**Hand-over after the customer visit: hollow rotary platform, 85 mm frame, 5:1**

The customer builds indexing tables, inspection stations and small assembly machines. They need a geared rotary platform with an open centre, sold without a motor. We expect 1,200 a year, at a middle price.

**Work**
- 20 N m rated and 40 N m peak at the table, at 200 rpm, in both directions.
- 30 kg payload, 500 N axial working load, 20 N m tilting moment.
- 15,000 hours at rated torque and speed.
- Lost motion and indexing error together below 5 arcmin. Wear must be taken up on site without stripping the unit; the motor may come off.
- A 30 mm bundle of cables and air tubes passes through the middle and must not rub on anything that turns.

**Room**
- At most 140 x 110 mm in plan, including whatever sweeps round, and 85 mm high without the motor.
- At most 1.5 kg.
- Dry indoor machines; gears and bearings protected to IP40.

**What it must fit**
- Machine: four M6 bolts on a 70 mm square, and two 5 mm dowels at opposite corners, 39 and 29 mm from the table's centre lines. The mounting plate can be cut away between the bolts for the drive.
- Motor: the customer's 400 W servo, 1.3 N m continuous, with a 60 mm square flange, 50 mm pilot, four M4 screws on a 70 mm circle and a plain shaft of 14 x 30 mm. They also want to fit other motors later.
- Fixtures: they locate over a 70 mm diameter, with six M4 screws and two 5 mm dowels on a 62.5 mm circle.
- Home switch: the customer's slotted 24 V type, held by two M2.5 screws 14 mm apart. The platform must trigger it once a turn.

The designer's answer:

**What the loads come to**

1. **Torque.** At 5:1, 20 N m at the table needs 4 N m at the input, and 40 N m needs 8. The customer's motor gives 1.3 x 5 = 6.5 N m continuously. The rest of the rating serves acceleration and stronger motors, so I size the mechanics for 20 and 40 N m.

**Getting the motor out of the hole**

2. **The input stands beside the table, parallel to it.** A solid motor shaft cannot share the axis with the cables. Half a 60 mm flange plus half a 33 mm bore is 30 + 16.5 = 46.5 mm, so that is the centre distance. The motor then just clears the passage.

3. **One helical gear pair.** A 3 mm pitch belt with 16 and 80 teeth would wrap only 98 degrees of the small pulley. Some four teeth would then carry 20 / 0.0382 = 524 N, which is too few. Spur gears of module 0.8 with 18 and 90 teeth need 43.2 mm centres. A helix of 21.7 degrees brings the same teeth to 46.5 mm, on pitch circles of 15.5 and 77.5 mm. Over the wheel's 9 mm width it gives an overlap of 9 x sin 21.7 / (0.8π) = 1.3, so the mesh runs smoothly.

4. **Tooth forces.** The tangential force is 20 / 0.03875 = 516 N, the thrust 516 x tan 21.7 = 205 N, and the parting force about 202 N.

**A table only 70 mm across**

5. **Crossed rollers run directly in the table ring and a standing sleeve.** Two 40 x 52 x 7 mm ball bearings would fit, but their centres would lie only 7 mm apart, so a 20 N m tilt would load each with 20 / 0.007 = 2,860 N. One row of forty 4 x 3.8 mm rollers on a 52 mm circle takes thrust both ways, radial load and tilt.
   - 500 N over twenty rollers at 45 degrees is 35 N each. A 20 N m tilt adds 4 x 20 / (0.052 x 20 x 0.707) = 109 N to the worst one.
   - At peak torque, tooth forces raise that to about 450 N. On a 2.6 mm contact line this is about 1,800 MPa, against the 4,000 MPa usual as a static limit for roller bearings.

6. **Both rings are one piece, and the rollers enter from the side.** A split ring would put a joint across the raceway and make preload depend on its screws. A roller's diagonal is 5.5 mm, so a 6 mm radial hole passes it. A plug closes the hole. It is pinned in while the raceway is ground, so its flanks are flush with the ring's. A 2 x 20 mm pin runs right through the plug and ends 2 mm below the output face.

7. **The sleeve stands still.** Its 33 mm bore is the cable passage, and it ends 3 mm below the output face.

**Teeth without a gear grinder**

8. **Both gears are 31CrMoV9, bought tempered, finish-hobbed, then nitrided.** Quenching after cutting would distort the teeth and call for grinding, which the price does not favour. The estimated flank pressure is 1,065 MPa against 1,160 permissible. That 8% margin is thin and needs an endurance run in both directions.

9. **The wheel sits on the ring's lower end with a 0.01 mm press**, so that its teeth run true. At peak torque its 64 mm joint circle carries 40 / 0.032 = 1,250 N. Its two spring pins together bear about 6.3 kN in single shear, and six M3 screws clamp it.

**Taking up the play**

10. **The input block slides.** Each wheel's teeth are cut 0.03 mm thin. Unadjusted play is 0.06 / 38.75 rad, or 5.3 arcmin, already over the limit. The block's spigot therefore moves 0.2 mm each way in a short slot. An M4 set screw in the end of the housing pushes it toward the wheel, and four M4 screws lock it. A key reaches those through holes in the motor adapter.

**Keeping tooth forces out of the motor**

11. **The pinion has its own bearings.** On the motor shaft it would load the motor with 554 N radially and 205 N axially, well above what a 60 mm servo usually allows. I use a back-to-back pair of sealed 20 x 37 x 9 mm angular contact bearings.
    - Their load centres lie 22.3 mm apart, the upper one 4.1 mm below the mesh. It carries 554 x 26.4 / 22.3 = 656 N, or 630 to 690 N once the thrust's tilt is counted.
    - Life at 690 N is (7,200 / 690)³ x 10⁶ / 60,000 = 18,900 hours for the upper bearing, before preload is counted. Static safety at peak is 4,600 / 1,380 = 3.3.

12. **The pinion is pressed into the shaft**, so that the hob can run out. With 0.03 mm interference on 10 mm, the joint holds about 55 N m at a friction of 0.12, against 8 N m.

13. **A slit socket and clamp ring grip the plain motor shaft.** I estimate 17 N m of grip, still to be tested. A separate adapter carries the motor's pilot and screws, so another motor needs only another adapter if its shaft is also 14 mm and its flange no wider than 60 mm.

**Making 1,200 a year**

- Housing, bearing block and adapter: 6061-T6, milled and anodised. Castings would still need every seat cut. Bearing seat and adapter spigot are cut in one set-up.
- Table ring, sleeve and plug: 100Cr6, turned, hardened and ground.
- Input shaft and clamp ring: tempered 42CrMo4, turned. The shaft is ground while its socket is whole, then slit.
- Bearing cap: C45, turned. Home flag: 0.8 mm DC01, laser-cut, formed and nickel-plated.
- Bought: rollers, bearing pair, KM4 lock nut, two lip seals, O-ring, pins and screws. The 70 x 81 x 5 seal is one maker's own size, chosen to keep the frame at 85 mm; the supply risk stays open until a second source is found.
- There are no cables in the product; the customer's pass through the sleeve.

**Assembly and service**

1. Put the sleeve into the table ring from below; feed in the rollers, each at right angles to its neighbours; fit plug and pin.
2. Press on the wheel; fit its pins and screws.
3. Lower this group into the housing and screw the sleeve down from below. Grease, then press in both seals over fitting sleeves.
4. Fit the bearing block with its O-ring, screws snug.
5. Press the pinion into the shaft and the bearings onto it, and tighten the lock nut. Turn the shaft into mesh and fit the bearing cap.
6. Advance the set screw until play just goes at the tightest place, about 0.08 mm of travel; lock the block.
7. Fit clamp ring, adapter and flag. Run in; measure run-out and play.

To take up wear, remove the motor and repeat step 6 through the adapter.

**Check against the brief**

- Ratio 5:1: met, 90 / 18.
- 20 N m rated: to be tested, because of the thin flank margin. The customer's own motor reaches 6.5 N m continuously, so with it the 20 N m is missed. Question to the customer before release: is 6.5 N m enough? Servos of 4 N m usually have flanges of 80 mm or more, which do not fit beside the passage.
- 40 N m peak: bearings, pins and pressed joint hold; teeth and clamp to be tested. Flank pressure rises to about 1,065 x √2 = 1,500 MPa, above the 1,160 for rated load, so the teeth's short-time limit must be worked out first.
- 200 rpm: met both ways; the outer seal's lip runs at only 0.73 m/s of the 10 or so usual for NBR, the input bearings at 1,000 rpm of over 10,000.
- 30 kg, 500 N and 20 N m tilt: met, at about 1,800 MPa on the worst roller at peak torque against 4,000, reached only at 450 x (40 / 18)² = 2,220 N, which leaves room for preload.
- 15,000 hours: to be tested. The upper input bearing reaches 18,900 on its radial load alone, but preload and the lower bearing's share of the thrust shorten the pair's life; teeth and raceway are open too. The pair's life must be worked out with both; if it falls short, stronger bearings are needed.
- 5 arcmin: to be tested; I expect 2 to 3, but no sum shows it yet. Grade 6 allows the wheel alone 0.026 / 38.75 rad, or 2.3 arcmin; the pinion's error and the remaining play must still be added. Ground teeth would do better and cost more.
- Wear taken up on site: met, with the motor off; 0.2 - 0.08 = 0.12 mm of travel is left.
- 30 mm passage: met, 33 mm with a standing wall; in the last 3 mm the turning ring's opening is 52 mm wide.
- Plan and height: met. The flag sweeps a 50 mm radius, giving 126.5 x 100 mm of 140 x 110; height is 74 mm of 85.
- 1.5 kg: met, at an estimated 1.3 kg.
- IP40: met for gears and bearings, where seals and O-ring leave no 1 mm gap; the clamp's key hole stays open.
- Machine and motor interfaces: met, with M6 holes on a 70 mm square, dowel holes at 39 and 29 mm, a 50 mm pilot, M4 threads on 70 mm and a 14 mm socket.
- Other motors later: met for 14 mm shafts and flanges up to 60 mm, with another adapter; a thinner shaft also needs another input shaft, and a thicker one does not fit, because bearings and lock nut must pass over the 18 mm socket. An 80 mm flange would cover 40 + 16.5 - 46.5 = 10 mm of the passage.
- Fixtures: missed as drawn, though the six M4 threads and two 5 mm dowel holes lie on their 62.5 mm circle. The flag's arm lies 0.5 mm below the output face, so a fixture rim that reaches down over the 70 mm diameter needs a notch for the flag. Before release the arm must move below that rim, whose depth I need from the customer. The flag's foot starts 32 - 27.5 = 4.5 mm below the output face, so the rim must be shorter than that.
- Home switch: missed as drawn. The flag passes 1 mm above the screw holes, so the switch needs a bracket at most 0.8 mm thick with low countersunk heads flush in it. On the wall, the fixture's rim, the arm and the switch would share 32 - 22 = 10 mm. The switch therefore needs a lower seat, so that the flag clears it when ordinary M2.5 screws hold it straight on the housing. The holes cannot simply move down: the pinion's room lies under them, up to 15 mm above the mounting face. In front of that room the plate is free only from 46.5 + 14 = 60.5 mm off the table's axis, and a flag reaching there would sweep 121 mm, over the 110 allowed. The likeliest place is a shelf on the side away from the motor, where the plan leaves 140 - 76.5 = 63.5 mm from the axis. The flag itself can hardly come lower: once a turn it passes over the pinion's room, where the housing is 22 mm high, and its tip is drawn at 25 - 2 = 23 mm. Before release the shelf's height, its holes and the flag's drop must be worked out from the customer's switch, the fixture's rim and that 22 mm. About 8 N on its tip bends the flag, so the new one must be stiffer or guarded.
- Middle price: not costed; I need quotes for 1,200 a year before release.

design.py (build123d, millimetres) builds the pieces and their assembly, and ends with product, the parts list, where each made piece names the folder of its shop programs. Its other words: bodies: what moves as one, the first standing still; joins: how the copies of a body hold; joints: a tree, each at 0 in the pose drawn; flexible: thin and springy; couples: gears, screws, belts and cables; order: each copy with the way it comes from, and how far; show: about six seconds of the product at work; stands: false if it is held, hung or bolted down; mounted: what a wall, door or bench holds; carries: the load of its use; yearly: how many are made in a year; spec: the ratings, loads, sizes and flows of such a product; turn: leaves its place by turning; tools: tool points with their payload; tolerances: datums, sizes and fits that matter, by piece.

FILE: design.py
"""Hollow rotary platform, 85 frame: one helical stage of 5:1 on a crossed roller bearing, sold without its motor."""
import math

from build123d import *


# ---- Common
EDGE = 0.3  # broken edges and the mouths of holes
LEAD = 0.5  # lead-in on pilots and seats
ROOT = 0.5  # radius in the inside corners of hardened pieces
DRILL_POINT = 140
PITCH = {2.5: 0.45, 3: 0.5, 4: 0.7}  # ISO metric coarse threads
CLEARANCE = {2.5: 2.7, 3: 3.4, 4: 4.5}
COUNTERBORE = {3: 6, 4: 7.5}
CAP_HEAD = {2.5: (4.5, 2), 3: (5.5, 2.5), 4: (7, 3)}  # ISO 4762: head diameter, key
RUN_OUT = 2.5  # pitches of drilled hole beyond a thread
PILOT_PLAY = 0.02  # comes off each spigot, and twice off the one that slides
CENTRES = 46.5  # output axis to input axis
THROUGH_BORE = 33
TABLE_ANGLE = -18  # the flag, from the middle of the tongue

# ---- Housing; heights from its mounting face
FRAME = 85
FRAME_CORNER = 5
PLATE_H = 11
HOUSING_H = 22
WALL_D = 91
SCALLOP_R = 6  # room for the heads of the mounting bolts
BOSS_R = 14
BOSS_BLEND = 8
BOLT_SQUARE, BOLT_HOLE = 70, 6.5  # M6 mounting bolts
DOWEL_D = 5  # H7, for ISO 8734 pins, in the base and in the output face
BASE_DOWEL_X, BASE_DOWEL_Y = 39, 29
PAD, RELIEF = 20, 0.5  # the underside bears on its corners and round the tongue
# The flag passes 1 above the sensor holes: the buyer's switch takes a bracket 0.8 thick at most, with low countersunk heads flush in it
SENSOR_M, SENSOR_SPAN, SENSOR_Y, SENSOR_DEPTH = 2.5, 14, 48.5, 4
SET_SCREW_M, SET_SCREW_Z = 4, 4.5  # backlash screw
SET_SCREW_L = 6
GEAR_POCKET_D, FLOOR_Z = 80, 4.5
SEAT_BOSS_D, SEAT_BOSS_Z = 50, 9
SEAT_D, SEAT_Z = 46, 7  # H7 seat of the inner ring
PINION_POCKET_D, PINION_POCKET_Z = 20, 15
SLOT_W, SLOT_Z, ADJUST = 41, 8, 0.2  # the bearing block slides ADJUST each way in this slot

# ---- Lip seals
SEAL_W = 5
SEAL_TIGHT, LIP_TIGHT = 0.1, 0.3  # a side: rubber skin in the bore, main lip on the shaft
OUTER_SEAL_D, OUTER_SEAL_POCKETS, OUTER_SEAL_ANGLE = 81, 15, 7  # a seal maker's own size, outside DIN 3760
INNER_SEAL_POCKETS, INNER_SEAL_ANGLE = 8, 21
INNER_SEAL_SUNK = 3.5  # below the output face

# ---- Crossed roller bearing
ROLLER_D, ROLLER_L, ROLLERS = 4, 3.8, 40  # picked a few microns over size for preload
ROLLER_CIRCLE, RACE_Z = 52, 14.5
RING_GAP = 1  # between the lands of the two rings
RACE_RELIEF_W, RACE_RELIEF = 1, 0.2  # groove at the root of each vee, and its depth past the apex
VEE = ROLLER_D / math.sqrt(2)  # from a roller's centre to the apex of a vee

# ---- Output ring
RING_D, RECESS_D, FACE_Z = 70, 52, 32
RING_Z = 10  # its underside
RIB_D, RIB_Z = 49, 20  # shoulder under the inner seal
FACE_CIRCLE, FACE_M, FACE_HOLES = 62.5, 4, 6
FACE_THREAD_DEPTH, FACE_DOWEL_DEPTH = 8.5, 6.5
PLUG_PIN_D, PLUG_ANGLE = 2, 150
PLUG_PIN_L = 20  # DIN 6325; pressed flush with the ring's underside, so that it never stands above the output face
PLUG_PIN_TIGHT = 0.005  # picked to its lapped hole; it goes right through the plug, and so holds it from both sides
PLUG_D, PLUG_SUNK, PLUG_PLAY = 6, 0.3, 0.005  # a push fit
RING_H = FACE_Z - RING_Z
RING_BORE = ROLLER_CIRCLE + RING_GAP
RING_RACE = RACE_Z - RING_Z
INNER_SEAL_Z = FACE_Z - INNER_SEAL_SUNK - SEAL_W
PLUG_END = RING_D / 2 - PLUG_SUNK
PLUG_L = PLUG_END - RING_BORE / 2

# ---- Inner ring; heights from its foot
SLEEVE_D, SLEEVE_SUNK = 40, 3
SLEEVE_LEAD = 0.8  # lead-in for the seal's lip
FOOT_H, INNER_BODY_H = 2.5, 12
INNER_M, INNER_SCREWS, INNER_CIRCLE, INNER_SCREW_L, INNER_THREAD_DEPTH = 3, 6, 40, 10, 7.5
HEAD_POCKET = 3.3  # depth for an M3 head
INNER_H = FACE_Z - SLEEVE_SUNK - SEAT_Z
INNER_D = ROLLER_CIRCLE - RING_GAP
INNER_RACE = RACE_Z - SEAT_Z

# ---- Gears. Nothing is quenched after the teeth are cut: both are finish-hobbed in tempered nitriding steel, to ISO 1328 grade 6 on their seats,
# and then nitrided. Such gears are mostly case-hardened and ground instead
MODULE, PRESSURE_ANGLE, PINION_TEETH, GEAR_TEETH = 0.8, 20, 18, 90
BACKLASH = 0.03  # off the teeth of each wheel, before the block is set
GEAR_Z, GEAR_W, GEAR_BORE = 5, 9, 53
GEAR_CIRCLE = 64  # midway between the raceway's root and the outside of the ring
GEAR_M, GEAR_SCREWS, GEAR_SCREW_L, GEAR_THREAD_DEPTH = 3, 6, 8, 7.2
GEAR_PIN_D, GEAR_PIN_L, GEAR_PIN_DEPTH = 3, 10, 6.5  # spring pins, which take up the holes' movement in hardening
GEAR_TIGHT = 0.01  # a light press, ground to suit its ring, so that the teeth run true; screws and pins hold the gear
GEAR_WEB = RING_Z - GEAR_Z
GEAR_SEAT_D = RING_D - GEAR_TIGHT  # the fit is in the bore, since the ring's diameter is the buyer's pilot
RATIO = GEAR_TEETH / PINION_TEETH
HELIX = math.degrees(math.acos(MODULE * (PINION_TEETH + GEAR_TEETH) / (2 * CENTRES)))  # pinion right-handed, wheel left-handed
PINION_PITCH_D = 2 * CENTRES / (1 + RATIO)
GEAR_PITCH_D = RATIO * PINION_PITCH_D
PINION_LEAD = math.pi * PINION_PITCH_D / math.tan(math.radians(HELIX))

# ---- Bearing block and motor adapter
BLOCK, BLOCK_CORNER = 60, 4
BLOCK_H, ADAPTER_H = 20, 22
SEAM = 0.2  # broken edges where the blocks meet
ACCESS_D, CLAMP_OFFSET, ACCESS_Z = 8, 14, 12.5  # key hole for the clamp screw
SPIGOT_H, GEAR_ROOM = 7.5, 0.5  # upper spigot, cut back round the ring gear
SHOULDER_BORE, SHOULDER_T = 33.5, 1.2  # thin where the ring gear passes, so that the bearings lie close under the pinion
CAVITY_D, LOWER_SPIGOT_H = 44, 4
ORING_D, ORING_CORD = 43, 1.5
ORING_GROOVE_D, ORING_GROOVE_W, ORING_GROOVE_H = 43.2, 2, 1.2  # the ring is stretched a little onto the inner wall
BLOCK_M, BLOCK_SCREW_L, BLOCK_SCREW_X = 4, 20, 25
BLOCK_SCREW_Y, BLOCK_SCREW_SUNK, BLOCK_THREAD_DEPTH = 9.5, 6.5, 7.6
ADAPTER_SCREW_Y, ADAPTER_SCREW_SUNK, ADAPTER_THREAD_DEPTH = 16.5, 9, 9
MOTOR_PILOT_D, MOTOR_PILOT_H = 50, 4.5  # the usual 60 mm flange of 400 W servos
MOTOR_CIRCLE, MOTOR_M, MOTOR_THREAD_DEPTH = 70, 4, 12
MOUNT_Z = ADAPTER_H + BLOCK_H
SHOULDER_Z = BLOCK_H + FLOOR_Z - SHOULDER_T

# ---- Input bearings: a matched pair of sealed 71904 AC, back to back. Their backs are ground for about 100 N of preload, which the lock nut closes.
# Their load centres lie 22.3 apart, the upper one 4.1 under the mesh: at the rated torque it carries 630 to 690 N, of C 7.2 kN and C0 4.6 kN
BEARING_D, BEARING_OD, BEARING_W = 20, 37, 9
BALL_D, BALL_CIRCLE, BALLS = 4.8, 28.5, 14
INNER_LAND_D, BACK_LAND_D, FRONT_LAND_D = 25.6, 32.6, 34
BEARING_TIGHT = 0.005  # the fit adds to the preload: ground to suit the bores marked on its pair, 0.002 to 0.008 tight with the pinion in
BEARING_SEAT_BAND = [-0.006, 0.01]  # ISO 286 J6
NUT_D, NUT_FACE_D, NUT_H, NUT_PITCH = 32, 26, 6, 1  # DIN 981 KM4; at 15 N m it clamps the inner rings with 3.7 kN
PAIR_Z = SHOULDER_Z - 2 * BEARING_W  # in the block, under the lower bearing

# ---- Bearing cap: screwed into the block; at 25 N m it clamps the outer rings against the shoulder with 3.2 kN
CAP_M, CAP_PITCH, CAP_THREAD_L = 39, 1.5, 6
CAP_SUNK, CAP_NOSE_D = 0.5, 36.8
CAP_SLOTS, CAP_SLOT_W, CAP_SLOT_H = 4, 5, 1.5  # for a castellated socket
CAP_RELIEF_D, CAP_RELIEF_W = 39.4, 2.5  # run-out of the block's thread
CAP_Z = CAP_SUNK - LOWER_SPIGOT_H  # in the block
CAP_H = PAIR_Z - CAP_Z
CAP_RELIEF_Z = CAP_Z + CAP_THREAD_L

# ---- Clamp ring
CLAMP_D, CLAMP_W, CLAMP_SLIT = 38, 10, 1.5
CLAMP_M, CLAMP_SCREW_L = 4, 16  # class 12.9; at 4.9 N m the socket holds about 17 N m, twice the peak
CLAMP_SEAT, CLAMP_FLAT = 8, 17  # head's seat and balancing flat, from the axis
CLAMP_PIN_D, CLAMP_PIN_L, CLAMP_PIN_HOLE = 2, 10, 2.4  # stands loose in the socket's wall: the slack ring stays on, slit over slit
CLAMP_PIN_TIP = 7.5  # from the axis, clear of the motor's shaft

# ---- Input shaft and pinion; heights from the mouth of the socket
SOCKET_D, SOCKET_DEPTH, SOCKET_OD = 14, 24, 18  # H7 for the servo's 14 x 30 shaft
SOCKET_SLIT, SLIT_END_D, NECK_D = 1, 2, 17  # the fingers flex in a neck above the clamp ring, and each slit ends in a hole
NUT_RELIEF_D, NUT_RELIEF_W = 18.5, 1.5  # run-out of the lock nut's thread
COLLAR_D = 24  # above the bearings
PINION_W, SHANK_D, SHANK_L = 10, 10, 14
SHANK_TIGHT, SHANK_LEAD = 0.03, 1  # the press fit that carries the torque
SHAFT_Z = ACCESS_Z - CLAMP_W / 2  # above the motor face
LOWER_BEARING_Z = ADAPTER_H + PAIR_Z - SHAFT_Z
COLLAR_Z = LOWER_BEARING_Z + 2 * BEARING_W
NUT_Z = LOWER_BEARING_Z - NUT_H
JOURNAL_Z = LOWER_BEARING_Z + LEAD
NECK_Z = CLAMP_W - LEAD
SOCKET_SLIT_L = NUT_Z - SLIT_END_D / 2 - SEAM  # to the middle of its hole
SHAFT_L = MOUNT_Z + GEAR_Z - (PINION_W - GEAR_W) / 2 - SHAFT_Z

# ---- Home flag; heights from its screws. It touches nothing, and about 8 N on its tip bends it
FLAG_T, FLAG_BEND_R, FLAG_W = 0.8, 0.8, 6
FLAG_REACH, FLAG_TOP, FLAG_TIP = 15, 6.5, -2
FLAG_FOOT_H, FLAG_EAR, FLAG_CORNER = 5, 3.5, 0.8  # each ear ends FLAG_EAR past its screw
FLAG_M, FLAG_SCREW_Z, FLAG_SCREW_ANGLE = 2.5, 25, 12
FLAG_SCREW_L, FLAG_THREAD_DEPTH = 5, 5
FLAG_KINK = RING_D / 2 * math.tan(math.radians(FLAG_SCREW_ANGLE / 2))  # middle to each ear's bend, and from there to its screw

UP = (Align.CENTER, Align.CENTER, Align.MIN)
DOWN = (Align.CENTER, Align.CENTER, Align.MAX)


def polar(radius, angle):
    return radius * math.cos(math.radians(angle)), radius * math.sin(math.radians(angle))


# ---- Hole patterns; the output ring's flag points to -Y
BOLTS = [(sx * BOLT_SQUARE / 2, sy * BOLT_SQUARE / 2) for sx, sy in ((1, 1), (-1, 1), (-1, -1), (1, -1))]
BASE_DOWELS = [(s * BASE_DOWEL_X, -s * BASE_DOWEL_Y) for s in (1, -1)]
SENSOR_HOLES = [(s * SENSOR_SPAN / 2, -SENSOR_Y) for s in (1, -1)]
INNER_ANGLES = [90 + k * 360 / INNER_SCREWS for k in range(INNER_SCREWS)]
INNER_HOLES = [polar(INNER_CIRCLE / 2, a) for a in INNER_ANGLES]
RING_HOLES = [polar(FACE_CIRCLE / 2, k * 360 / FACE_HOLES) for k in range(FACE_HOLES)]
RING_DOWELS = [(0, s * FACE_CIRCLE / 2) for s in (1, -1)]
GEAR_HOLES = [polar(GEAR_CIRCLE / 2, k * 360 / GEAR_SCREWS) for k in range(GEAR_SCREWS)]
GEAR_PINS = [(0, s * GEAR_CIRCLE / 2) for s in (1, -1)]
PLUG_PIN = polar(FACE_CIRCLE / 2, PLUG_ANGLE)
FLAG_ANGLES = [-90 + s * FLAG_SCREW_ANGLE for s in (1, -1)]
BLOCK_HOLES, ADAPTER_HOLES = ([(sx * BLOCK_SCREW_X, sy * y) for sx, sy in ((1, 1), (1, -1), (-1, -1), (-1, 1))] for y in (BLOCK_SCREW_Y, ADAPTER_SCREW_Y))
MOTOR_HOLES = [polar(MOTOR_CIRCLE / 2, 45 + 90 * k) for k in range(4)]


# ---- Features that several pieces share
def from_above(points, z):
    return [Location((x, y, z)) for x, y in points]


def from_below(points, z):
    return [Location((x, y, z), (180, 0, 0)) for x, y in points]


def radial(angle, radius, z):
    """A place on a round wall, with its Z pointing outward."""
    return Plane((*polar(radius, angle), z), x_dir=(0, 0, 1), z_dir=(*polar(1, angle), 0)).location


def point_length(d):
    return d / 2 / math.tan(math.radians(DRILL_POINT / 2))


def drill_depth(m, thread_depth):
    return thread_depth + RUN_OUT * PITCH[m]


def plain_hole(d, depth, mouth=EDGE):
    """A flat-bottomed hole with a chamfered mouth, down from each current location."""
    Cylinder(d / 2, depth, align=DOWN, mode=Mode.SUBTRACT)
    if mouth:
        Cone(d / 2, d / 2 + mouth, mouth, align=DOWN, mode=Mode.SUBTRACT)


def drilled_hole(d, depth, mouth=EDGE):
    """A blind hole that ends in the drill's point."""
    plain_hole(d, depth, mouth)
    with Locations((0, 0, -depth)):
        Cone(0, d / 2, point_length(d), align=DOWN, mode=Mode.SUBTRACT)


def tapped_hole(m, depth, mouth=EDGE):
    plain_hole(m, depth, mouth)
    drilled_hole(m - PITCH[m], drill_depth(m, depth), mouth=0)


def screw_hole(m, head_depth, depth):
    plain_hole(COUNTERBORE[m], head_depth, mouth=SEAM)
    plain_hole(CLEARANCE[m], depth, mouth=0)


def half_section(points):
    """The face that a turned piece is revolved from; points are (radius, height), with a third size where the corner is rounded."""
    with BuildSketch(Plane.XZ) as section:
        with BuildLine():
            Polyline(*[p[:2] for p in points], close=True)
        make_face()
        for r, z, corner in (p for p in points if len(p) == 3):
            fillet(section.vertices().sort_by_distance((r, z, 0))[0], corner)
    return section.sketch


def raceway(z, side, stock=0):
    """The vee of one ring from its lower to its upper land; side is 1 in the output ring and -1 on the inner ring."""
    apex = VEE - stock * math.sqrt(2)
    lower = [(RING_GAP / 2, RING_GAP / 2 - apex), (apex - RACE_RELIEF_W / 2, -RACE_RELIEF_W / 2), (VEE + RACE_RELIEF, -RACE_RELIEF_W / 2)]
    return [(ROLLER_CIRCLE / 2 + side * r, z + h) for r, h in lower + [(r, -h) for r, h in lower[::-1]]]


def helical_teeth(teeth, pitch_d, width, hand):
    """An involute wheel from z = 0, where one tooth is centred on +X."""
    helix, pitch = math.radians(HELIX), pitch_d / 2
    pressure = math.atan(math.tan(math.radians(PRESSURE_ANGLE)) / math.cos(helix))
    base, root, tip = pitch * math.cos(pressure), pitch - 1.25 * MODULE, pitch + MODULE

    def flank(r, side):
        roll = math.acos(min(base / r, 1))
        half = math.pi / (2 * teeth) - BACKLASH / pitch_d + math.tan(pressure) - pressure - math.tan(roll) + roll
        return polar(r, side * math.degrees(half))

    start = max(base, root)
    radii = [start + (tip - start) * (k / 5) ** 1.5 for k in range(6)]
    with BuildLine() as tooth:
        for side in (-1, 1):
            Spline(*[flank(r, side) for r in radii])
            if root < base:
                Line(flank(root, side), flank(base, side))
        ThreePointArc(flank(tip, -1), (tip, 0), flank(tip, 1))
        ThreePointArc(flank(root, 1), polar(root, 180 / teeth), Vector(flank(root, -1)).rotate(Axis.Z, 360 / teeth))
    with BuildSketch() as outline:
        make_face([edge.rotate(Axis.Z, k * 360 / teeth) for k in range(teeth) for edge in tooth.edges()])
    return Solid.extrude_linear_with_rotation(outline.face(), (0, 0, 0), (0, 0, width), hand * math.degrees(width * math.tan(helix) / pitch))


def plate_outline():
    with BuildSketch() as plate:
        RectangleRounded(FRAME, FRAME, FRAME_CORNER)
        with Locations((0, -CENTRES)):
            RectangleRounded(BLOCK, BLOCK, BLOCK_CORNER)
        fillet([v for v in plate.vertices() if math.dist((abs(v.X), v.Y), (BLOCK / 2, -FRAME / 2)) < 0.01], FRAME_CORNER)
    return plate.sketch


def wall_outline():
    with BuildSketch() as wall:
        Circle(WALL_D / 2)
        with Locations((0, FRAME / 2)):
            Rectangle(FRAME, WALL_D, align=(Align.CENTER, Align.MAX), mode=Mode.INTERSECT)
        with Locations((0, -CENTRES)):
            Circle(BOSS_R)
        fillet([v for v in wall.vertices() if -CENTRES < v.Y < BOSS_R - CENTRES], BOSS_BLEND)
        with Locations(*BOLTS):
            Circle(SCALLOP_R, mode=Mode.SUBTRACT)
    return wall.sketch


def relief_outline():
    with BuildSketch() as relief:
        Rectangle(FRAME + 2 * PAD, FRAME - 2 * PAD)
        Rectangle(FRAME - 2 * PAD, FRAME / 2 + PAD, align=(Align.CENTER, Align.MIN))
        fillet([v for v in relief.vertices() if math.dist((abs(v.X), v.Y), (FRAME / 2 - PAD, FRAME / 2 - PAD)) < 0.01], FRAME_CORNER)
    return relief.sketch


def slot_outline():
    with BuildSketch() as slot:
        with Locations((0, -CENTRES)):
            SlotCenterToCenter(2 * ADJUST, SLOT_W, rotation=90)
    return slot.sketch


def block_outline():
    with BuildSketch() as block:
        RectangleRounded(BLOCK, BLOCK, BLOCK_CORNER)
    return block.sketch


# ---- Made pieces
EDGE_STOP = 24  # the plate's top edge stays sharp this far each way from the middle of the wall's flats


def make_housing():
    with BuildPart() as wall:
        extrude(wall_outline(), amount=HOUSING_H - PLATE_H)
        chamfer(wall.edges().group_by(Axis.Z)[-1], EDGE)
    with BuildPart() as housing:
        extrude(plate_outline(), amount=PLATE_H)
        chamfer(housing.edges().filter_by(Plane.XY), EDGE)
        with Locations((0, 0, PLATE_H)):
            Box(FRAME, 2 * EDGE_STOP, PLATE_H / 2, align=DOWN)
            Box(2 * EDGE_STOP, FRAME, PLATE_H / 2, align=DOWN)
            add(wall.part)
        extrude(relief_outline(), amount=RELIEF, mode=Mode.SUBTRACT)
        # Seal bore, gear pocket, seat of the inner ring and through bore
        seal_r, seal_z, seat_r, bore_r = OUTER_SEAL_D / 2, HOUSING_H - SEAL_W, SEAT_D / 2, THROUGH_BORE / 2
        revolve(half_section([
            (0, HOUSING_H), (seal_r + EDGE, HOUSING_H), (seal_r, HOUSING_H - EDGE), (seal_r, seal_z), (GEAR_POCKET_D / 2, seal_z),
            (GEAR_POCKET_D / 2, FLOOR_Z), (SEAT_BOSS_D / 2, FLOOR_Z), (SEAT_BOSS_D / 2, SEAT_BOSS_Z), (seat_r + EDGE, SEAT_BOSS_Z),
            (seat_r, SEAT_BOSS_Z - EDGE), (seat_r, SEAT_Z), (bore_r, SEAT_Z), (bore_r, RELIEF + EDGE), (bore_r + EDGE, RELIEF), (0, RELIEF),
        ]), Axis.Z, mode=Mode.SUBTRACT)
        # Slot for the bearing block and room for the pinion
        extrude(slot_outline(), amount=SLOT_Z, mode=Mode.SUBTRACT)
        chamfer([e for e in housing.edges().group_by(Axis.Z)[0] if (e @ 0.5 - Vector(0, -CENTRES)).length < SLOT_W / 2 + 1], EDGE)
        with Locations(*from_below([(0, -CENTRES)], 0)):
            plain_hole(PINION_POCKET_D, PINION_POCKET_Z, mouth=0)
        # Inner ring screws: their head pockets open into the bore
        with BuildSketch() as pockets:
            with PolarLocations(INNER_CIRCLE / 2, INNER_SCREWS, INNER_ANGLES[0]):
                SlotCenterPoint((-COUNTERBORE[INNER_M] / 2, 0), (0, 0), COUNTERBORE[INNER_M])
        extrude(pockets.sketch, amount=RELIEF + HEAD_POCKET, mode=Mode.SUBTRACT)
        with Locations(*from_below(INNER_HOLES, 0)):
            plain_hole(CLEARANCE[INNER_M], SEAT_Z, mouth=0)
        with Locations(*from_below([(x, y - CENTRES) for x, y in BLOCK_HOLES], 0)):
            tapped_hole(BLOCK_M, BLOCK_THREAD_DEPTH)
        for points, d in ((BOLTS, BOLT_HOLE), (BASE_DOWELS, DOWEL_D)):
            with Locations(*from_above(points, PLATE_H), *from_below(points, 0)):
                plain_hole(d, PLATE_H)
        with Locations(*from_above(SENSOR_HOLES, HOUSING_H)):
            tapped_hole(SENSOR_M, SENSOR_DEPTH, mouth=SEAM)
        with Locations(radial(-90, CENTRES + BLOCK / 2, SET_SCREW_Z)):
            plain_hole(SET_SCREW_M, (BLOCK - SLOT_W) / 2 + 1)
    return housing.part


def make_bearing_block():
    top, mouth = BLOCK_H + SPIGOT_H, CAP_RELIEF_Z + CAP_RELIEF_W
    upper_r, lower_r, seat_r = (SLOT_W - 2 * PILOT_PLAY) / 2, (CAVITY_D - PILOT_PLAY) / 2, BEARING_OD / 2
    with BuildPart() as block:
        extrude(block_outline(), amount=BLOCK_H)
        chamfer(block.edges().filter_by(Plane.XY), SEAM)
        # Spigots into the housing and the adapter
        revolve(half_section([
            (0, -LOWER_SPIGOT_H), (lower_r - LEAD, -LOWER_SPIGOT_H), (lower_r, LEAD - LOWER_SPIGOT_H), (lower_r, 0),
            (upper_r, 0), (upper_r, top - LEAD), (upper_r - LEAD, top), (0, top),
        ]), Axis.Z)
        # Thread for the cap, its run-out, and the J6 bearing seat with its shoulder
        revolve(half_section([
            (0, -LOWER_SPIGOT_H), (CAP_M / 2, -LOWER_SPIGOT_H), (CAP_M / 2, CAP_RELIEF_Z), (CAP_RELIEF_D / 2, CAP_RELIEF_Z),
            (CAP_RELIEF_D / 2, mouth), (seat_r + EDGE, mouth), (seat_r, mouth + EDGE), (seat_r, SHOULDER_Z),
            (SHOULDER_BORE / 2, SHOULDER_Z), (SHOULDER_BORE / 2, top), (0, top),
        ]), Axis.Z, mode=Mode.SUBTRACT)
        with Locations((0, CENTRES, BLOCK_H + FLOOR_Z)):
            Cylinder(GEAR_POCKET_D / 2 + GEAR_ROOM, SPIGOT_H, align=UP, mode=Mode.SUBTRACT)  # room for the ring gear
        with BuildSketch(Plane.XY.offset(BLOCK_H)):  # O-ring groove
            Circle(ORING_GROOVE_D / 2 + ORING_GROOVE_W)
            Circle(ORING_GROOVE_D / 2, mode=Mode.SUBTRACT)
        extrude(amount=-ORING_GROOVE_H, mode=Mode.SUBTRACT)
        with Locations(*from_below(BLOCK_HOLES, 0)):
            screw_hole(BLOCK_M, BLOCK_SCREW_SUNK, BLOCK_H)
        with Locations(*from_below(ADAPTER_HOLES, 0)):
            tapped_hole(BLOCK_M, ADAPTER_THREAD_DEPTH)
    return block.part


def make_bearing_cap():
    """A threaded ring whose nose bears on the lower bearing's outer ring; its slots are at z = 0."""
    thread, nose, bore = CAP_M / 2, CAP_NOSE_D / 2, SHOULDER_BORE / 2
    with BuildPart() as cap:
        revolve(half_section([
            (bore, 0), (thread - LEAD, 0), (thread, LEAD), (thread, CAP_THREAD_L - (thread - nose)), (nose, CAP_THREAD_L), (nose, CAP_H - SEAM),
            (nose - SEAM, CAP_H), (bore, CAP_H),
        ]), Axis.Z)
        with PolarLocations(nose, CAP_SLOTS):
            Box(CAP_M / 4, CAP_SLOT_W, CAP_SLOT_H, align=UP, mode=Mode.SUBTRACT)
    return cap.part


def make_motor_adapter():
    with BuildPart() as adapter:
        extrude(block_outline(), amount=ADAPTER_H)
        chamfer(adapter.edges().group_by(Axis.Z)[-1], SEAM)
        chamfer(adapter.edges().group_by(Axis.Z)[0], EDGE)
        with Locations((0, 0, ADAPTER_H)):
            plain_hole(CAVITY_D, ADAPTER_H)
        with Locations(*from_below([(0, 0)], 0)):
            plain_hole(MOTOR_PILOT_D, MOTOR_PILOT_H)
        with Locations(*from_below(MOTOR_HOLES, 0)):
            tapped_hole(MOTOR_M, MOTOR_THREAD_DEPTH)
        with Locations(*from_below(ADAPTER_HOLES, 0)):
            screw_hole(BLOCK_M, ADAPTER_SCREW_SUNK, ADAPTER_H)
        with Locations(*from_below(BLOCK_HOLES, 0)):
            plain_hole(CLEARANCE[BLOCK_M], ADAPTER_H, mouth=SEAM)  # a key reaches the block screws here, to set the backlash
        with Locations(Location((-CLAMP_OFFSET, -BLOCK / 2, ACCESS_Z), (90, 0, 0))):
            plain_hole(ACCESS_D, BLOCK / 2 - CLAMP_SEAT)
    return adapter.part


def make_output_ring():
    outer, bore, recess = RING_D / 2, RING_BORE / 2, RECESS_D / 2
    rib_low, rib_high = RIB_Z - RING_Z, INNER_SEAL_Z - RING_Z
    with BuildPart() as ring:
        revolve(half_section([
            (outer - LEAD, 0), (outer, LEAD), (outer, RING_H - LEAD), (outer - LEAD, RING_H), (recess + EDGE, RING_H), (recess, RING_H - EDGE),
            (recess, rib_high, ROOT), (RIB_D / 2, rib_high), (RIB_D / 2, rib_low), (bore, rib_low, ROOT),
            *raceway(RING_RACE, 1)[::-1], (bore, EDGE), (bore + EDGE, 0),
        ]), Axis.Z)
        with Locations(*from_above(RING_HOLES, RING_H)):
            tapped_hole(FACE_M, FACE_THREAD_DEPTH)
        with Locations(*from_above(RING_DOWELS, RING_H)):
            drilled_hole(DOWEL_D, FACE_DOWEL_DEPTH)
        with Locations(*from_above([PLUG_PIN], RING_H)):
            plain_hole(PLUG_PIN_D, RING_H)
        with Locations(*[radial(a, outer, FLAG_SCREW_Z - RING_Z) for a in FLAG_ANGLES]):
            tapped_hole(FLAG_M, FLAG_THREAD_DEPTH, mouth=SEAM)
        with Locations(*from_below(GEAR_HOLES, 0)):
            tapped_hole(GEAR_M, GEAR_THREAD_DEPTH)
        with Locations(*from_below(GEAR_PINS, 0)):
            drilled_hole(GEAR_PIN_D, GEAR_PIN_DEPTH)
        with Locations(radial(PLUG_ANGLE, outer, RING_RACE)):
            plain_hole(PLUG_D, outer - RIB_D / 2, mouth=0)  # the rollers go in here
    return ring.part


def make_inner_ring():
    bore, foot, body, sleeve = THROUGH_BORE / 2, (SEAT_D - PILOT_PLAY) / 2, INNER_D / 2, SLEEVE_D / 2
    with BuildPart() as ring:
        revolve(half_section([
            (bore + EDGE, 0), (foot - LEAD, 0), (foot, LEAD), (foot, FOOT_H, ROOT), (body - EDGE, FOOT_H), (body, FOOT_H + EDGE), *raceway(INNER_RACE, -1),
            (body, INNER_BODY_H - EDGE), (body - EDGE, INNER_BODY_H), (sleeve, INNER_BODY_H, ROOT), (sleeve, INNER_H - SLEEVE_LEAD), (sleeve - EDGE, INNER_H),
            (bore + LEAD, INNER_H), (bore, INNER_H - LEAD), (bore, EDGE),
        ]), Axis.Z)
        with Locations(*from_below(INNER_HOLES, 0)):
            tapped_hole(INNER_M, INNER_THREAD_DEPTH)
    return ring.part


def make_loading_plug():
    """Closes the loading hole; it is pinned in while the raceway is ground, so its flanks are flush with the ring's. Its outer end is at z = 0."""
    ring_axis = Location((0, 0, PLUG_END), (0, 90, 0))
    with BuildPart() as race:
        revolve(half_section([(RING_BORE / 2 - LEAD, 0), *raceway(0, 1)]), Axis.Z)
    with BuildPart() as plug:
        Cylinder((PLUG_D - PLUG_PLAY) / 2, PLUG_L, align=UP)
        chamfer(plug.edges().sort_by(Axis.Z)[0], EDGE)
        with Locations(ring_axis * Rot(0, 0, 180)):
            add(race.part, mode=Mode.SUBTRACT)
        with Locations((0, 0, PLUG_END - ROLLER_CIRCLE / 2 - VEE - RACE_RELIEF)):
            Box(RACE_RELIEF_W, PLUG_D, PLUG_L, align=UP, mode=Mode.SUBTRACT)
        with Locations((0, 0, PLUG_END - FACE_CIRCLE / 2)):
            Cylinder(PLUG_PIN_D / 2, 2 * PLUG_D, rotation=(0, 90, 0), mode=Mode.SUBTRACT)
    return plug.part


def make_ring_gear():
    """Sits on the lower end of the output ring."""
    bore, seat = GEAR_BORE / 2, GEAR_SEAT_D / 2
    with BuildPart() as gear:
        add(helical_teeth(GEAR_TEETH, GEAR_PITCH_D, GEAR_W, -1))
        revolve(half_section([
            (0, 0), (bore + EDGE, 0), (bore, EDGE), (bore, GEAR_WEB), (seat, GEAR_WEB, ROOT), (seat, GEAR_W - EDGE), (seat + EDGE, GEAR_W), (0, GEAR_W),
        ]), Axis.Z, mode=Mode.SUBTRACT)
        with Locations(*from_below(GEAR_HOLES, 0)):
            screw_hole(GEAR_M, HEAD_POCKET, GEAR_WEB)
        with Locations(*from_below(GEAR_PINS, 0)):
            plain_hole(GEAR_PIN_D, GEAR_WEB)
    return gear.part


def make_input_shaft():
    """From below: the slit socket for the motor, the lock nut's thread, the journal of both bearings, and their collar."""
    socket, neck, relief = (SOCKET_OD - PILOT_PLAY) / 2, NECK_D / 2, NUT_RELIEF_D / 2
    thread, journal, collar = BEARING_D / 2, (BEARING_D + BEARING_TIGHT) / 2, COLLAR_D / 2
    with BuildPart() as shaft:
        revolve(half_section([
            (0, 0), (socket - EDGE, 0), (socket, EDGE), (socket, NECK_Z), (neck, NECK_Z), (neck, NUT_Z), (relief, NUT_Z), (thread, NUT_Z + thread - relief),
            (thread, JOURNAL_Z - NUT_RELIEF_W), (relief, JOURNAL_Z - NUT_RELIEF_W), (relief, JOURNAL_Z), (journal - EDGE, JOURNAL_Z),
            (journal, JOURNAL_Z + EDGE), (journal, COLLAR_Z), (collar, COLLAR_Z), (collar, SHAFT_L - EDGE), (collar - EDGE, SHAFT_L), (0, SHAFT_L),
        ]), Axis.Z)
        with Locations(*from_below([(0, 0)], 0)):
            plain_hole(SOCKET_D, SOCKET_DEPTH, mouth=LEAD)
        with Locations((0, 0, SHAFT_L)):
            plain_hole(SHANK_D, SHAFT_L, mouth=LEAD)
        with Locations(Rot(0, 0, 0), Rot(0, 0, 90)):
            Box(SOCKET_SLIT, BEARING_D, SOCKET_SLIT_L, align=UP, mode=Mode.SUBTRACT)
            with Locations((0, 0, SOCKET_SLIT_L)):
                Cylinder(SLIT_END_D / 2, BEARING_D, rotation=(90, 0, 0), mode=Mode.SUBTRACT)
        with Locations((0, 0, CLAMP_W / 2)):
            Cylinder(CLAMP_PIN_HOLE / 2, BEARING_D, rotation=(90, 0, 0), mode=Mode.SUBTRACT)
    return shaft.part


def make_pinion():
    """Its teeth stand on z = 0 and its shank is pressed into the input shaft."""
    shank = (SHANK_D + SHANK_TIGHT) / 2
    with BuildPart() as pinion:
        revolve(half_section([
            (0, -SHANK_L), (shank - EDGE, -SHANK_L), (shank, SHANK_LEAD - SHANK_L), (shank, 0, ROOT), (shank + 2 * ROOT, 0), (shank + 2 * ROOT, ROOT), (0, ROOT),
        ]), Axis.Z)
        add(helical_teeth(PINION_TEETH, PINION_PITCH_D, PINION_W, 1))
    return pinion.part


def make_clamp_ring():
    """Squeezes the socket onto the motor's shaft."""
    with BuildPart() as ring:
        Cylinder(CLAMP_D / 2, CLAMP_W, align=UP)
        Cylinder(SOCKET_OD / 2, CLAMP_W, align=UP, mode=Mode.SUBTRACT)
        chamfer(ring.edges().filter_by(GeomType.CIRCLE), LEAD)
        with BuildSketch():
            Rectangle(CLAMP_D, CLAMP_SLIT, align=(Align.MAX, Align.CENTER))
            with Locations((CLAMP_FLAT, 0)):
                Rectangle(CLAMP_D, CLAMP_D, align=(Align.MIN, Align.CENTER))
        extrude(amount=CLAMP_W, mode=Mode.SUBTRACT)
        with Locations(Location((-CLAMP_OFFSET, -CLAMP_SEAT, CLAMP_W / 2), (90, 0, 0))):
            Cylinder(COUNTERBORE[CLAMP_M] / 2, CLAMP_D, align=UP, mode=Mode.SUBTRACT)
            plain_hole(CLEARANCE[CLAMP_M], CLAMP_SEAT, mouth=0)
            plain_hole(CLAMP_M, CLAMP_D, mouth=0)
        with Locations(radial(-90, CLAMP_D / 2, CLAMP_W / 2)):
            plain_hole(CLAMP_PIN_D, CLAMP_D / 2)
    return ring.part


def make_home_flag():
    """The back of its foot touches the output ring at the origin; the arm points to -Y."""
    t, inside, outside = FLAG_T, FLAG_BEND_R, FLAG_BEND_R + FLAG_T
    ear = Vector(polar(1, FLAG_SCREW_ANGLE))
    normal = Vector(ear.Y, -ear.X)
    kink = Vector(FLAG_KINK, 0)
    end = kink + ear * (FLAG_KINK + FLAG_EAR)
    with BuildPart() as flag:
        with BuildSketch(Plane.XY.offset(-FLAG_FOOT_H / 2)) as foot:  # each ear lies tangent to the ring at its screw
            outer_kink = kink + Vector(t * math.tan(math.radians(FLAG_SCREW_ANGLE / 2)), -t)
            with BuildLine():
                Polyline((0, 0), kink, end, end + normal * t, outer_kink, (0, -t), close=True)
            make_face()
            fillet(foot.vertices().sort_by_distance(kink)[0], inside)
            fillet(foot.vertices().sort_by_distance(outer_kink)[0], outside)
            mirror(about=Plane.YZ)
        extrude(amount=FLAG_FOOT_H)
        with BuildSketch(Plane.YZ) as arm:
            with BuildLine():
                Polyline((0, 0), (0, FLAG_TOP), (-FLAG_REACH, FLAG_TOP), (-FLAG_REACH, FLAG_TIP), (t - FLAG_REACH, FLAG_TIP),
                         (t - FLAG_REACH, FLAG_TOP - t), (-t, FLAG_TOP - t), (-t, 0), close=True)
            make_face()
            fillet(arm.vertices().group_by(Axis.Y)[-2], inside)
            fillet(arm.vertices().group_by(Axis.Y)[-1], outside)
        extrude(amount=FLAG_W / 2, both=True)
        across = flag.edges().filter_by(GeomType.LINE).filter_by(lambda e: abs(e.length - t) < 1e-6)
        fillet([e for e in across if abs(e.center().X) > end.X - t or min(abs(e.center().Z - z) for z in (FLAG_TIP, FLAG_FOOT_H / 2)) < 1e-6], FLAG_CORNER)
        with Locations((0, RING_D / 2, 0)):
            with Locations(*[radial(a, RING_D / 2 + t, 0) for a in FLAG_ANGLES]):
                plain_hole(CLEARANCE[FLAG_M], t, mouth=0)
    return flag.part


# ---- Bought pieces
def cap_screw(m, length):
    head, key = CAP_HEAD[m]
    with BuildPart() as screw:
        Cylinder(head / 2, m, align=UP)
        chamfer(screw.edges().sort_by(Axis.Z)[-1], 0.09 * m)
        Cylinder(m / 2, length, align=DOWN)
        chamfer(screw.edges().sort_by(Axis.Z)[0], 0.12 * m)
        with BuildSketch(Plane.XY.offset(m)):
            RegularPolygon(key / 2, 6, major_radius=False)
        extrude(amount=-0.55 * m, mode=Mode.SUBTRACT)
    return screw.part


def lip_seal(shaft_d, bore_d, pockets):
    """A double-lip seal with its open side on z = 0; skin and lips are drawn free, and its steel case is one body with the rubber."""
    r, h, w = shaft_d / 2, (bore_d - shaft_d) / 2, SEAL_W
    case = [(h - 1.3, w - 1.6), (h - 1.3, 0), (h - 0.3, 0), (h + SEAL_TIGHT, 0.5), (h + SEAL_TIGHT, w - 0.4), (h - 0.3, w), (h - 1.7, w), (h - 1.7, w - 0.2)]
    dust_lip = [(1.7, w - 0.2), (1.5, w - 0.7), (1, w - 0.7), (0.6, w - 0.2), (-LIP_TIGHT / 3, w - 0.5), (-LIP_TIGHT / 3, w - 0.7), (0.9, w - 1.5)]
    main_lip = [(0.9, w - 2), (-LIP_TIGHT, 1.4), (-LIP_TIGHT, 1.2), (0.8, 0.4), (2, 0.4), (2, w - 1.6)]
    with BuildPart() as seal:
        revolve(half_section([(r + x, z) for x, z in case + dust_lip + main_lip]), Axis.Z)
        with Locations((0, 0, 1.5)):
            Torus(r + 2, 0.5)  # garter spring
        with BuildSketch(Plane.XY.offset(w)):
            with PolarLocations(r + h / 2, pockets):
                Rectangle(1.6, 2)
        extrude(amount=-0.7, mode=Mode.SUBTRACT)
    return seal.part


def make_outer_seal():
    return lip_seal(RING_D, OUTER_SEAL_D, OUTER_SEAL_POCKETS)


def make_inner_seal():
    return lip_seal(SLEEVE_D, RECESS_D, INNER_SEAL_POCKETS)


def make_roller():
    with BuildPart() as roller:
        Cylinder(ROLLER_D / 2, ROLLER_L)
        chamfer(roller.edges().filter_by(GeomType.CIRCLE), 0.2)
    return roller.part


def make_bearing_inner():
    with BuildPart() as ring:
        Cylinder(INNER_LAND_D / 2, BEARING_W, align=UP)
        Cylinder(BEARING_D / 2, BEARING_W, align=UP, mode=Mode.SUBTRACT)
        chamfer(ring.edges().filter_by(GeomType.CIRCLE).group_by(SortBy.RADIUS)[0], EDGE)
        with Locations((0, 0, BEARING_W / 2)):
            Torus(BALL_CIRCLE / 2, BALL_D / 2 + 0.01, mode=Mode.SUBTRACT)
    return ring.part


def make_bearing_outer():
    """Outer ring with its back on z = 0; its balls, cage and two sunk seals are one body with it."""
    lip, back, front, outer, sunk, w = INNER_LAND_D / 2 + 0.05, BACK_LAND_D / 2, FRONT_LAND_D / 2, BEARING_OD / 2, 0.3, BEARING_W
    with BuildPart() as ring:
        revolve(half_section([
            (lip, sunk), (back, sunk), (back, 0), (outer - EDGE, 0), (outer, EDGE), (outer, w - SEAM), (outer - SEAM, w), (front, w), (front, w - sunk), (lip, w - sunk),
        ]), Axis.Z)
        with Locations((0, 0, w / 2)):
            with PolarLocations(BALL_CIRCLE / 2, BALLS):
                Sphere(BALL_D / 2)
    return ring.part


def make_lock_nut():
    """DIN 981, with the face that bears on z = 0."""
    bore, face, outer, slot_w, slot_depth = BEARING_D / 2, NUT_FACE_D / 2, NUT_D / 2, 4, 2
    with BuildPart() as nut:
        revolve(half_section([
            (bore, 0), (face, 0), (outer, (outer - face) * math.tan(math.radians(30))), (outer, NUT_H - EDGE), (outer - EDGE, NUT_H), (bore, NUT_H),
        ]), Axis.Z)
        with PolarLocations(outer, 4):
            Box(2 * slot_depth, slot_w, NUT_H, align=UP, mode=Mode.SUBTRACT)
    return nut.part


def make_o_ring():
    with BuildPart() as ring:
        with BuildSketch(Plane.XZ):
            with Locations(((ORING_D + ORING_CORD) / 2, 0)):
                Circle(ORING_CORD / 2)
        revolve(axis=Axis.Z)
    return ring.part


def make_set_screw():
    with BuildPart() as screw:
        Cylinder(SET_SCREW_M / 2, SET_SCREW_L, align=DOWN)
        chamfer(screw.edges().sort_by(Axis.Z)[0], 0.12 * SET_SCREW_M)
        with BuildSketch():
            RegularPolygon(SET_SCREW_M / 4, 6, major_radius=False)
        extrude(amount=-2.5, mode=Mode.SUBTRACT)
    return screw.part


def spring_pin(d, length, taper):
    """ISO 8752, as it sits in its hole: free, it is 0.3 to 0.5 larger."""
    wall, slot = 0.2 * d, 0.12 * d
    with BuildPart() as pin:
        Cylinder(d / 2, length, align=UP)
        chamfer(pin.edges().filter_by(GeomType.CIRCLE), taper, wall / 2)
        Cylinder(d / 2 - wall, length, align=UP, mode=Mode.SUBTRACT)
        Box(slot, d, length, align=(Align.CENTER, Align.MAX, Align.MIN), mode=Mode.SUBTRACT)
    return pin.part


def make_gear_pin():
    return spring_pin(GEAR_PIN_D, GEAR_PIN_L, taper=0.6)


def make_clamp_pin():
    return spring_pin(CLAMP_PIN_D, CLAMP_PIN_L, taper=0.45)


def make_plug_pin():
    with BuildPart() as pin:
        Cylinder((PLUG_PIN_D + PLUG_PIN_TIGHT) / 2, PLUG_PIN_L, align=UP)
        chamfer(pin.edges().sort_by(Axis.Z)[0], SEAM)
        fillet(pin.edges().sort_by(Axis.Z)[-1], PLUG_PIN_D / 5)
    return pin.part


# ---- Where things stand
BASE = Location((0, 0, MOUNT_Z))
TABLE = Location((0, 0, MOUNT_Z), (0, 0, TABLE_ANGLE))
INPUT = Location((0, -CENTRES, 0))
SHAFT = INPUT * Location((0, 0, SHAFT_Z))
ROLLER_TURNS = sorted((k * 360 / ROLLERS for k in range(1 - ROLLERS // 2, ROLLERS // 2 + 1)), key=lambda a: -abs(a))  # from the plug, in the order of loading


def roller_place(turn):
    lean = 45 if round(turn * ROLLERS / 360) % 2 else -45
    return TABLE * Rot(0, 0, PLUG_ANGLE + turn) * Pos(ROLLER_CIRCLE / 2, 0, RACE_Z) * Rot(0, lean, 0)


def mesh_angle():
    """The turn of the pinion that puts a gap opposite a tooth of the ring gear."""
    gear_tooth = (TABLE_ANGLE + 90) % (360 / GEAR_TEETH)
    twist = 360 * (PINION_W - GEAR_W) / 2 / PINION_LEAD
    step = 360 / PINION_TEETH
    return (90 - RATIO * gear_tooth + step / 2 - twist + step / 2) % step - step / 2

if __name__ == "__main__":
    roller, gear_pin = make_roller(), make_gear_pin()
    bearing_inner, bearing_outer = make_bearing_inner(), make_bearing_outer()
    inner_screw, gear_screw = cap_screw(INNER_M, INNER_SCREW_L), cap_screw(GEAR_M, GEAR_SCREW_L)
    block_screw, flag_screw = cap_screw(BLOCK_M, BLOCK_SCREW_L), cap_screw(FLAG_M, FLAG_SCREW_L)
    bearing_places = [SHAFT * Pos(0, 0, LOWER_BEARING_Z + BEARING_W) * Rot(flip, 0, 0) for flip in (0, 180)]
    assembly = Compound(children=[
        BASE * make_housing(),  # Housing-1
        INPUT * Pos(0, 0, ADAPTER_H) * make_bearing_block(),  # Bearing block-1
        INPUT * make_motor_adapter(),  # Motor adapter-1
        BASE * Pos(0, 0, SEAT_Z) * make_inner_ring(),  # Inner ring-1
        TABLE * Pos(0, 0, RING_Z) * make_output_ring(),  # Output ring-1
        TABLE * radial(PLUG_ANGLE, PLUG_END, RACE_Z) * Rot(180, 0, 0) * make_loading_plug(),  # Loading plug-1
        TABLE * Pos(*PLUG_PIN, RING_Z) * make_plug_pin(),  # Plug pin-1
        *[roller_place(turn) * roller for turn in ROLLER_TURNS],  # Roller
        TABLE * Pos(0, 0, GEAR_Z) * make_ring_gear(),  # Ring gear-1
        *[TABLE * place * gear_screw for place in from_below(GEAR_HOLES, GEAR_Z + HEAD_POCKET)],  # Gear screw
        *[TABLE * place * gear_pin for place in from_above(GEAR_PINS, GEAR_Z + LEAD)],  # Gear pin
        *[BASE * place * inner_screw for place in from_below(INNER_HOLES, RELIEF + HEAD_POCKET)],  # Inner ring screw
        BASE * Pos(0, 0, HOUSING_H - SEAL_W) * Rot(0, 0, OUTER_SEAL_ANGLE) * make_outer_seal(),  # Outer seal-1
        TABLE * Pos(0, 0, INNER_SEAL_Z) * Rot(0, 0, INNER_SEAL_ANGLE) * make_inner_seal(),  # Inner seal-1
        TABLE * Pos(0, -RING_D / 2, FLAG_SCREW_Z) * make_home_flag(),  # Home flag-1
        *[TABLE * radial(a, RING_D / 2 + FLAG_T, FLAG_SCREW_Z) * flag_screw for a in FLAG_ANGLES],  # Flag screw
        SHAFT * make_input_shaft(),  # Input shaft-1
        SHAFT * Pos(0, 0, SHAFT_L) * Rot(0, 0, mesh_angle()) * make_pinion(),  # Pinion-1
        *[place * bearing_inner for place in bearing_places],  # Bearing inner ring
        *[place * bearing_outer for place in bearing_places],  # Bearing outer ring
        SHAFT * Pos(0, 0, LOWER_BEARING_Z) * Rot(180, 0, 0) * make_lock_nut(),  # Lock nut-1
        INPUT * Pos(0, 0, ADAPTER_H + CAP_Z) * make_bearing_cap(),  # Bearing cap-1
        SHAFT * make_clamp_ring(),  # Clamp ring-1
        INPUT * Location((-CLAMP_OFFSET, -CLAMP_SEAT, ACCESS_Z), (90, 0, 0)) * cap_screw(CLAMP_M, CLAMP_SCREW_L),  # Clamp screw-1
        SHAFT * radial(-90, CLAMP_PIN_TIP, CLAMP_W / 2) * make_clamp_pin(),  # Clamp pin-1
        INPUT * Pos(0, 0, MOUNT_Z - ORING_GROOVE_H / 2) * make_o_ring(),  # O-ring-1
        BASE * radial(-90, CENTRES + SLOT_W / 2 - PILOT_PLAY + SET_SCREW_L, SET_SCREW_Z) * make_set_screw(),  # Backlash screw-1
        *[INPUT * place * block_screw for place in from_below(BLOCK_HOLES, ADAPTER_H + BLOCK_SCREW_SUNK)],  # Block screw
        *[INPUT * place * block_screw for place in from_below(ADAPTER_HOLES, ADAPTER_SCREW_SUNK)],  # Adapter screw
    ])


def copies(name, count):
    return [f"{name}-{k + 1}" for k in range(count)]


def put(names, way, travel, **more):
    return {"put": names if isinstance(names, list) else [names], "from": list(way), "travel": travel, **more}


def outward(angle):
    return [*polar(1, TABLE_ANGLE + angle), 0]


def thread(male, d, pitch, low, high):
    return [{"male": male, "d": d, "pitch": pitch, "from": [0, 0, low], "to": [0, 0, high]}]


def table_to(angle, seconds):
    return {"move": {"input": -RATIO * angle, "rollers": angle * (1 + VEE / ROLLER_CIRCLE) / 2}, "seconds": seconds}


ABOVE, BELOW, FRONT = (0, 0, 1), (0, 0, -1), (0, -1, 0)
BLACK = "black anodised"
OUTPUT_AXIS = {"at": [0, 0, MOUNT_Z + RACE_Z], "axis": [0, 0, 1]}
INPUT_AXIS = {"at": [0, -CENTRES, SHAFT_Z + LOWER_BEARING_Z + BEARING_W], "axis": [0, 0, 1]}
RATED_TORQUE, PEAK_TORQUE = 20, 40
AXIAL_LOAD, TILTING_MOMENT, PAYLOAD = 500, 20, 30
INPUT_BEARING = {"bought": "angular contact ball bearing 71904 AC-2RS, 20 x 37 x 9, sealed on both sides, matched DB with light preload, 7.2 kN",
                 "material": "bearing steel 100Cr6", "finish": "ground steel"}

# No supply, board or cable: motor, driver and home switch are the buyer's, whose wires pass through the standing bore.
product = {
    "name": "Hollow rotary platform, 85 frame, 5:1",
    "yearly": 1200,
    "pieces": {
        "Housing": {"folder": "housing", "material": "aluminium 6061-T6", "finish": BLACK},
        "Bearing block": {"folder": "bearing_block", "material": "aluminium 6061-T6", "finish": BLACK,
                          "threads": thread(False, CAP_M, CAP_PITCH, -LOWER_SPIGOT_H, CAP_RELIEF_Z)},
        "Bearing cap": {"folder": "bearing_cap", "material": "steel C45", "finish": "blackened steel", "threads": thread(True, CAP_M, CAP_PITCH, 0, CAP_THREAD_L)},
        "Motor adapter": {"folder": "motor_adapter", "material": "aluminium 6061-T6", "finish": BLACK},
        "Inner ring": {"folder": "inner_ring", "material": "bearing steel 100Cr6", "finish": "ground steel"},
        "Output ring": {"folder": "output_ring", "material": "bearing steel 100Cr6", "finish": "ground steel"},
        "Loading plug": {"folder": "loading_plug", "material": "bearing steel 100Cr6", "finish": "ground steel"},
        "Ring gear": {"folder": "ring_gear", "material": "nitriding steel 31CrMoV9", "finish": "steel"},
        "Pinion": {"folder": "pinion", "material": "nitriding steel 31CrMoV9", "finish": "steel"},
        "Input shaft": {"folder": "input_shaft", "material": "alloy steel 42CrMo4", "finish": "steel"},
        "Clamp ring": {"folder": "clamp_ring", "material": "alloy steel 42CrMo4", "finish": "blackened steel"},
        "Home flag": {"folder": "home_flag", "material": "steel DC01", "finish": "nickel"},
        "Roller": {"bought": "cylindrical bearing roller 4 x 3.8, grade G2, 62 HRC", "material": "bearing steel", "finish": "ground steel", "grams": 0.37},
        "Plug pin": {"bought": "hardened dowel pin 2 m6 x 20, DIN 6325", "material": "hardened steel, 60 HRC", "finish": "ground steel", "grams": 0.49},
        "Clamp pin": {"bought": "slotted spring pin ISO 8752 2 x 10, heavy duty, 2.82 kN", "material": "spring steel", "finish": "oiled spring steel", "grams": 0.15, "flexible": True},
        "Gear pin": {"bought": "slotted spring pin ISO 8752 3 x 10, heavy duty, 6.32 kN", "material": "spring steel", "finish": "oiled spring steel", "grams": 0.33, "flexible": True},
        "Outer seal": {"bought": "rotary shaft seal 70 x 81 x 5, type AS, nbr", "material": "rubber", "finish": "black rubber", "grams": 12},
        "Inner seal": {"bought": "rotary shaft seal 40 x 52 x 5, type AS, nbr", "material": "rubber", "finish": "black rubber", "grams": 8},
        "Bearing inner ring": {**INPUT_BEARING, "grams": 12},
        "Bearing outer ring": {**INPUT_BEARING, "grams": 24},
        "Lock nut": {"bought": "bearing lock nut DIN 981 KM4, M20 x 1", "material": "steel", "finish": "steel", "grams": 19,
                     "threads": thread(False, BEARING_D, NUT_PITCH, 0, NUT_H)},
        "O-ring": {"bought": "ORING 43x1.5", "material": "rubber NBR"},
        "Backlash screw": {"bought": "ISO4026 M4x6", "finish": "blackened steel"},
        "Gear screw": {"bought": "ISO4762 M3x8", "finish": "blackened steel"},
        "Inner ring screw": {"bought": "ISO4762 M3x10", "finish": "blackened steel"},
        "Flag screw": {"bought": "ISO4762 M2.5x5", "finish": "blackened steel"},
        "Clamp screw": {"bought": "ISO4762 M4x16", "finish": "blackened steel"},
        "Block screw": {"bought": "ISO4762 M4x20", "finish": "blackened steel"},
        "Adapter screw": {"bought": "ISO4762 M4x20", "finish": "blackened steel"},
    },
    "bodies": {
        "frame": ["Housing-1"],
        "table": ["Output ring-1", "Loading plug-1", "Plug pin-1", "Ring gear-1", "Inner seal-1", "Home flag-1",
                  *copies("Gear screw", GEAR_SCREWS), *copies("Gear pin", 2), *copies("Flag screw", 2)],
        "rollers": copies("Roller", ROLLERS),
        "input": ["Input shaft-1", "Pinion-1", "Lock nut-1", "Clamp ring-1", "Clamp screw-1", "Clamp pin-1", *copies("Bearing inner ring", 2)],
    },
    # The lock nut, the cap and the gear, inner ring and flag screws are set in medium threadlocker; so are the backlash screw and the plug's pin, which it seals.
    "joins": [
        ["Outer seal-1", "Housing-1", "press"],
        ["Inner seal-1", "Output ring-1", "press"],
        *[["Plug pin-1", piece, "press"] for piece in ("Output ring-1", "Loading plug-1")],
        *[[pin, piece, "press"] for pin in copies("Gear pin", 2) for piece in ("Output ring-1", "Ring gear-1")],
        *[[ring, "Input shaft-1", "press"] for ring in copies("Bearing inner ring", 2)],
        ["Ring gear-1", "Output ring-1", "press"],
        ["Pinion-1", "Input shaft-1", "press"],
        ["Clamp pin-1", "Clamp ring-1", "press"],
        ["Clamp ring-1", "Input shaft-1", "clamp"],  # only nipped until the motor's shaft is in
    ],
    "joints": [
        {"name": "input", "type": "hinge", "on": "frame", "moves": "input", **INPUT_AXIS},
        {"name": "table", "type": "hinge", "on": "frame", "moves": "table", **OUTPUT_AXIS},
        {"name": "rollers", "type": "hinge", "on": "frame", "moves": "rollers", **OUTPUT_AXIS},
    ],
    "couples": [
        {"follows": "table", "drive": "input", "ratio": -1 / RATIO, "between": ["Ring gear-1", "Pinion-1"]},
    ],
    "tools": [{"on": "Output ring-1", "at": [0, 0, MOUNT_Z + FACE_Z], "payload_kg": PAYLOAD}],
    "order": [
        {"group": "table", "steps": [
            {"put": ["Output ring-1"]},
            put("Inner ring-1", BELOW, 30),
            *[put(name, outward(PLUG_ANGLE), 15, **({"turn": {**OUTPUT_AXIS, "angle": -turn}} if turn else {}))
              for name, turn in zip(copies("Roller", ROLLERS), ROLLER_TURNS)],
            put("Loading plug-1", outward(PLUG_ANGLE), 15),
            put("Plug pin-1", ABOVE, 25),
            put("Ring gear-1", BELOW, 15),
            put(copies("Gear pin", 2), BELOW, 15),
            put(copies("Gear screw", GEAR_SCREWS), BELOW, 15),
        ]},
        {"group": "pinion", "steps": [
            {"put": ["Input shaft-1"]},
            put("Pinion-1", ABOVE, 20),
            put(["Bearing inner ring-1", "Bearing outer ring-1"], BELOW, 42),
            put(["Bearing inner ring-2", "Bearing outer ring-2"], BELOW, 32),
            put("Lock nut-1", BELOW, 25),  # tightened solid, with the pinion held in a toothed nest
        ]},
        {"group": "block", "steps": [{"put": ["Bearing block-1"]}, put("O-ring-1", ABOVE, 12)]},
        {"group": "clamp", "steps": [{"put": ["Clamp ring-1"]}, put("Clamp screw-1", FRONT, 25)]},
        {"put": ["Housing-1"]},
        put("@table", ABOVE, 25),
        put(copies("Inner ring screw", INNER_SCREWS), BELOW, 18),
        # 8 g of lithium grease goes in here and is no piece
        put("Outer seal-1", ABOVE, 20),  # both seals go on over fitting sleeves
        put("Inner seal-1", ABOVE, 12),
        put("@block", BELOW, 15),
        put(copies("Block screw", 4), BELOW, 30),  # left snug
        put("@pinion", BELOW, 45, lead=PINION_LEAD, at=INPUT_AXIS["at"]),
        put("Bearing cap-1", BELOW, 25),
        put("Backlash screw-1", FRONT, 15),  # moves the block about 0.08, until the play goes; the block screws then lock it
        put("@clamp", BELOW, 15),
        put("Clamp pin-1", FRONT, 15),
        put("Motor adapter-1", BELOW, 25),
        put(copies("Adapter screw", 4), BELOW, 32),
        put("Home flag-1", outward(-90), 15),
        *[put(name, outward(a), 12) for name, a in zip(copies("Flag screw", 2), FLAG_ANGLES)],
    ],
    "show": [
        table_to(-TABLE_ANGLE, 0.6),
        *[table_to(120 * k - TABLE_ANGLE, 1) for k in (1, 2, 3)],
        table_to(0, 2.4),
    ],
    "carries": [{"on": ["Output ring-1"], "newtons": AXIAL_LOAD}],
    "stands": False,
    "mounted": ["Housing-1"],
    "tolerances": {"Bearing block": {"features": [{"at": [BEARING_OD / 2, 0, SHOULDER_Z - BEARING_W], "size": BEARING_SEAT_BAND, "ra": 0.8}]}},
    "spec": {
        "size": [FRAME / 2 + CENTRES + BLOCK / 2, FRAME, MOUNT_Z + FACE_Z],
        "grams": 1300,
        "ip": 40,  # of the gear room and the bearings; the clamp's key hole stays open
        "mates": [["Output ring-1", f"PCD {FACE_CIRCLE}"], ["Housing-1", f"holes {BOLT_SQUARE}"], ["Motor adapter-1", f"PCD {MOTOR_CIRCLE}"]],
        "loads": [
            *[{"joint": "table", "newton_metres": torque} for torque in (RATED_TORQUE, PEAK_TORQUE)],
            {"on": "Output ring-1", "newtons": 1000 * TILTING_MOMENT / (FACE_CIRCLE / 2), "way": list(BELOW), "at": [0, FACE_CIRCLE / 2, MOUNT_Z + FACE_Z]},
        ],
    },
}
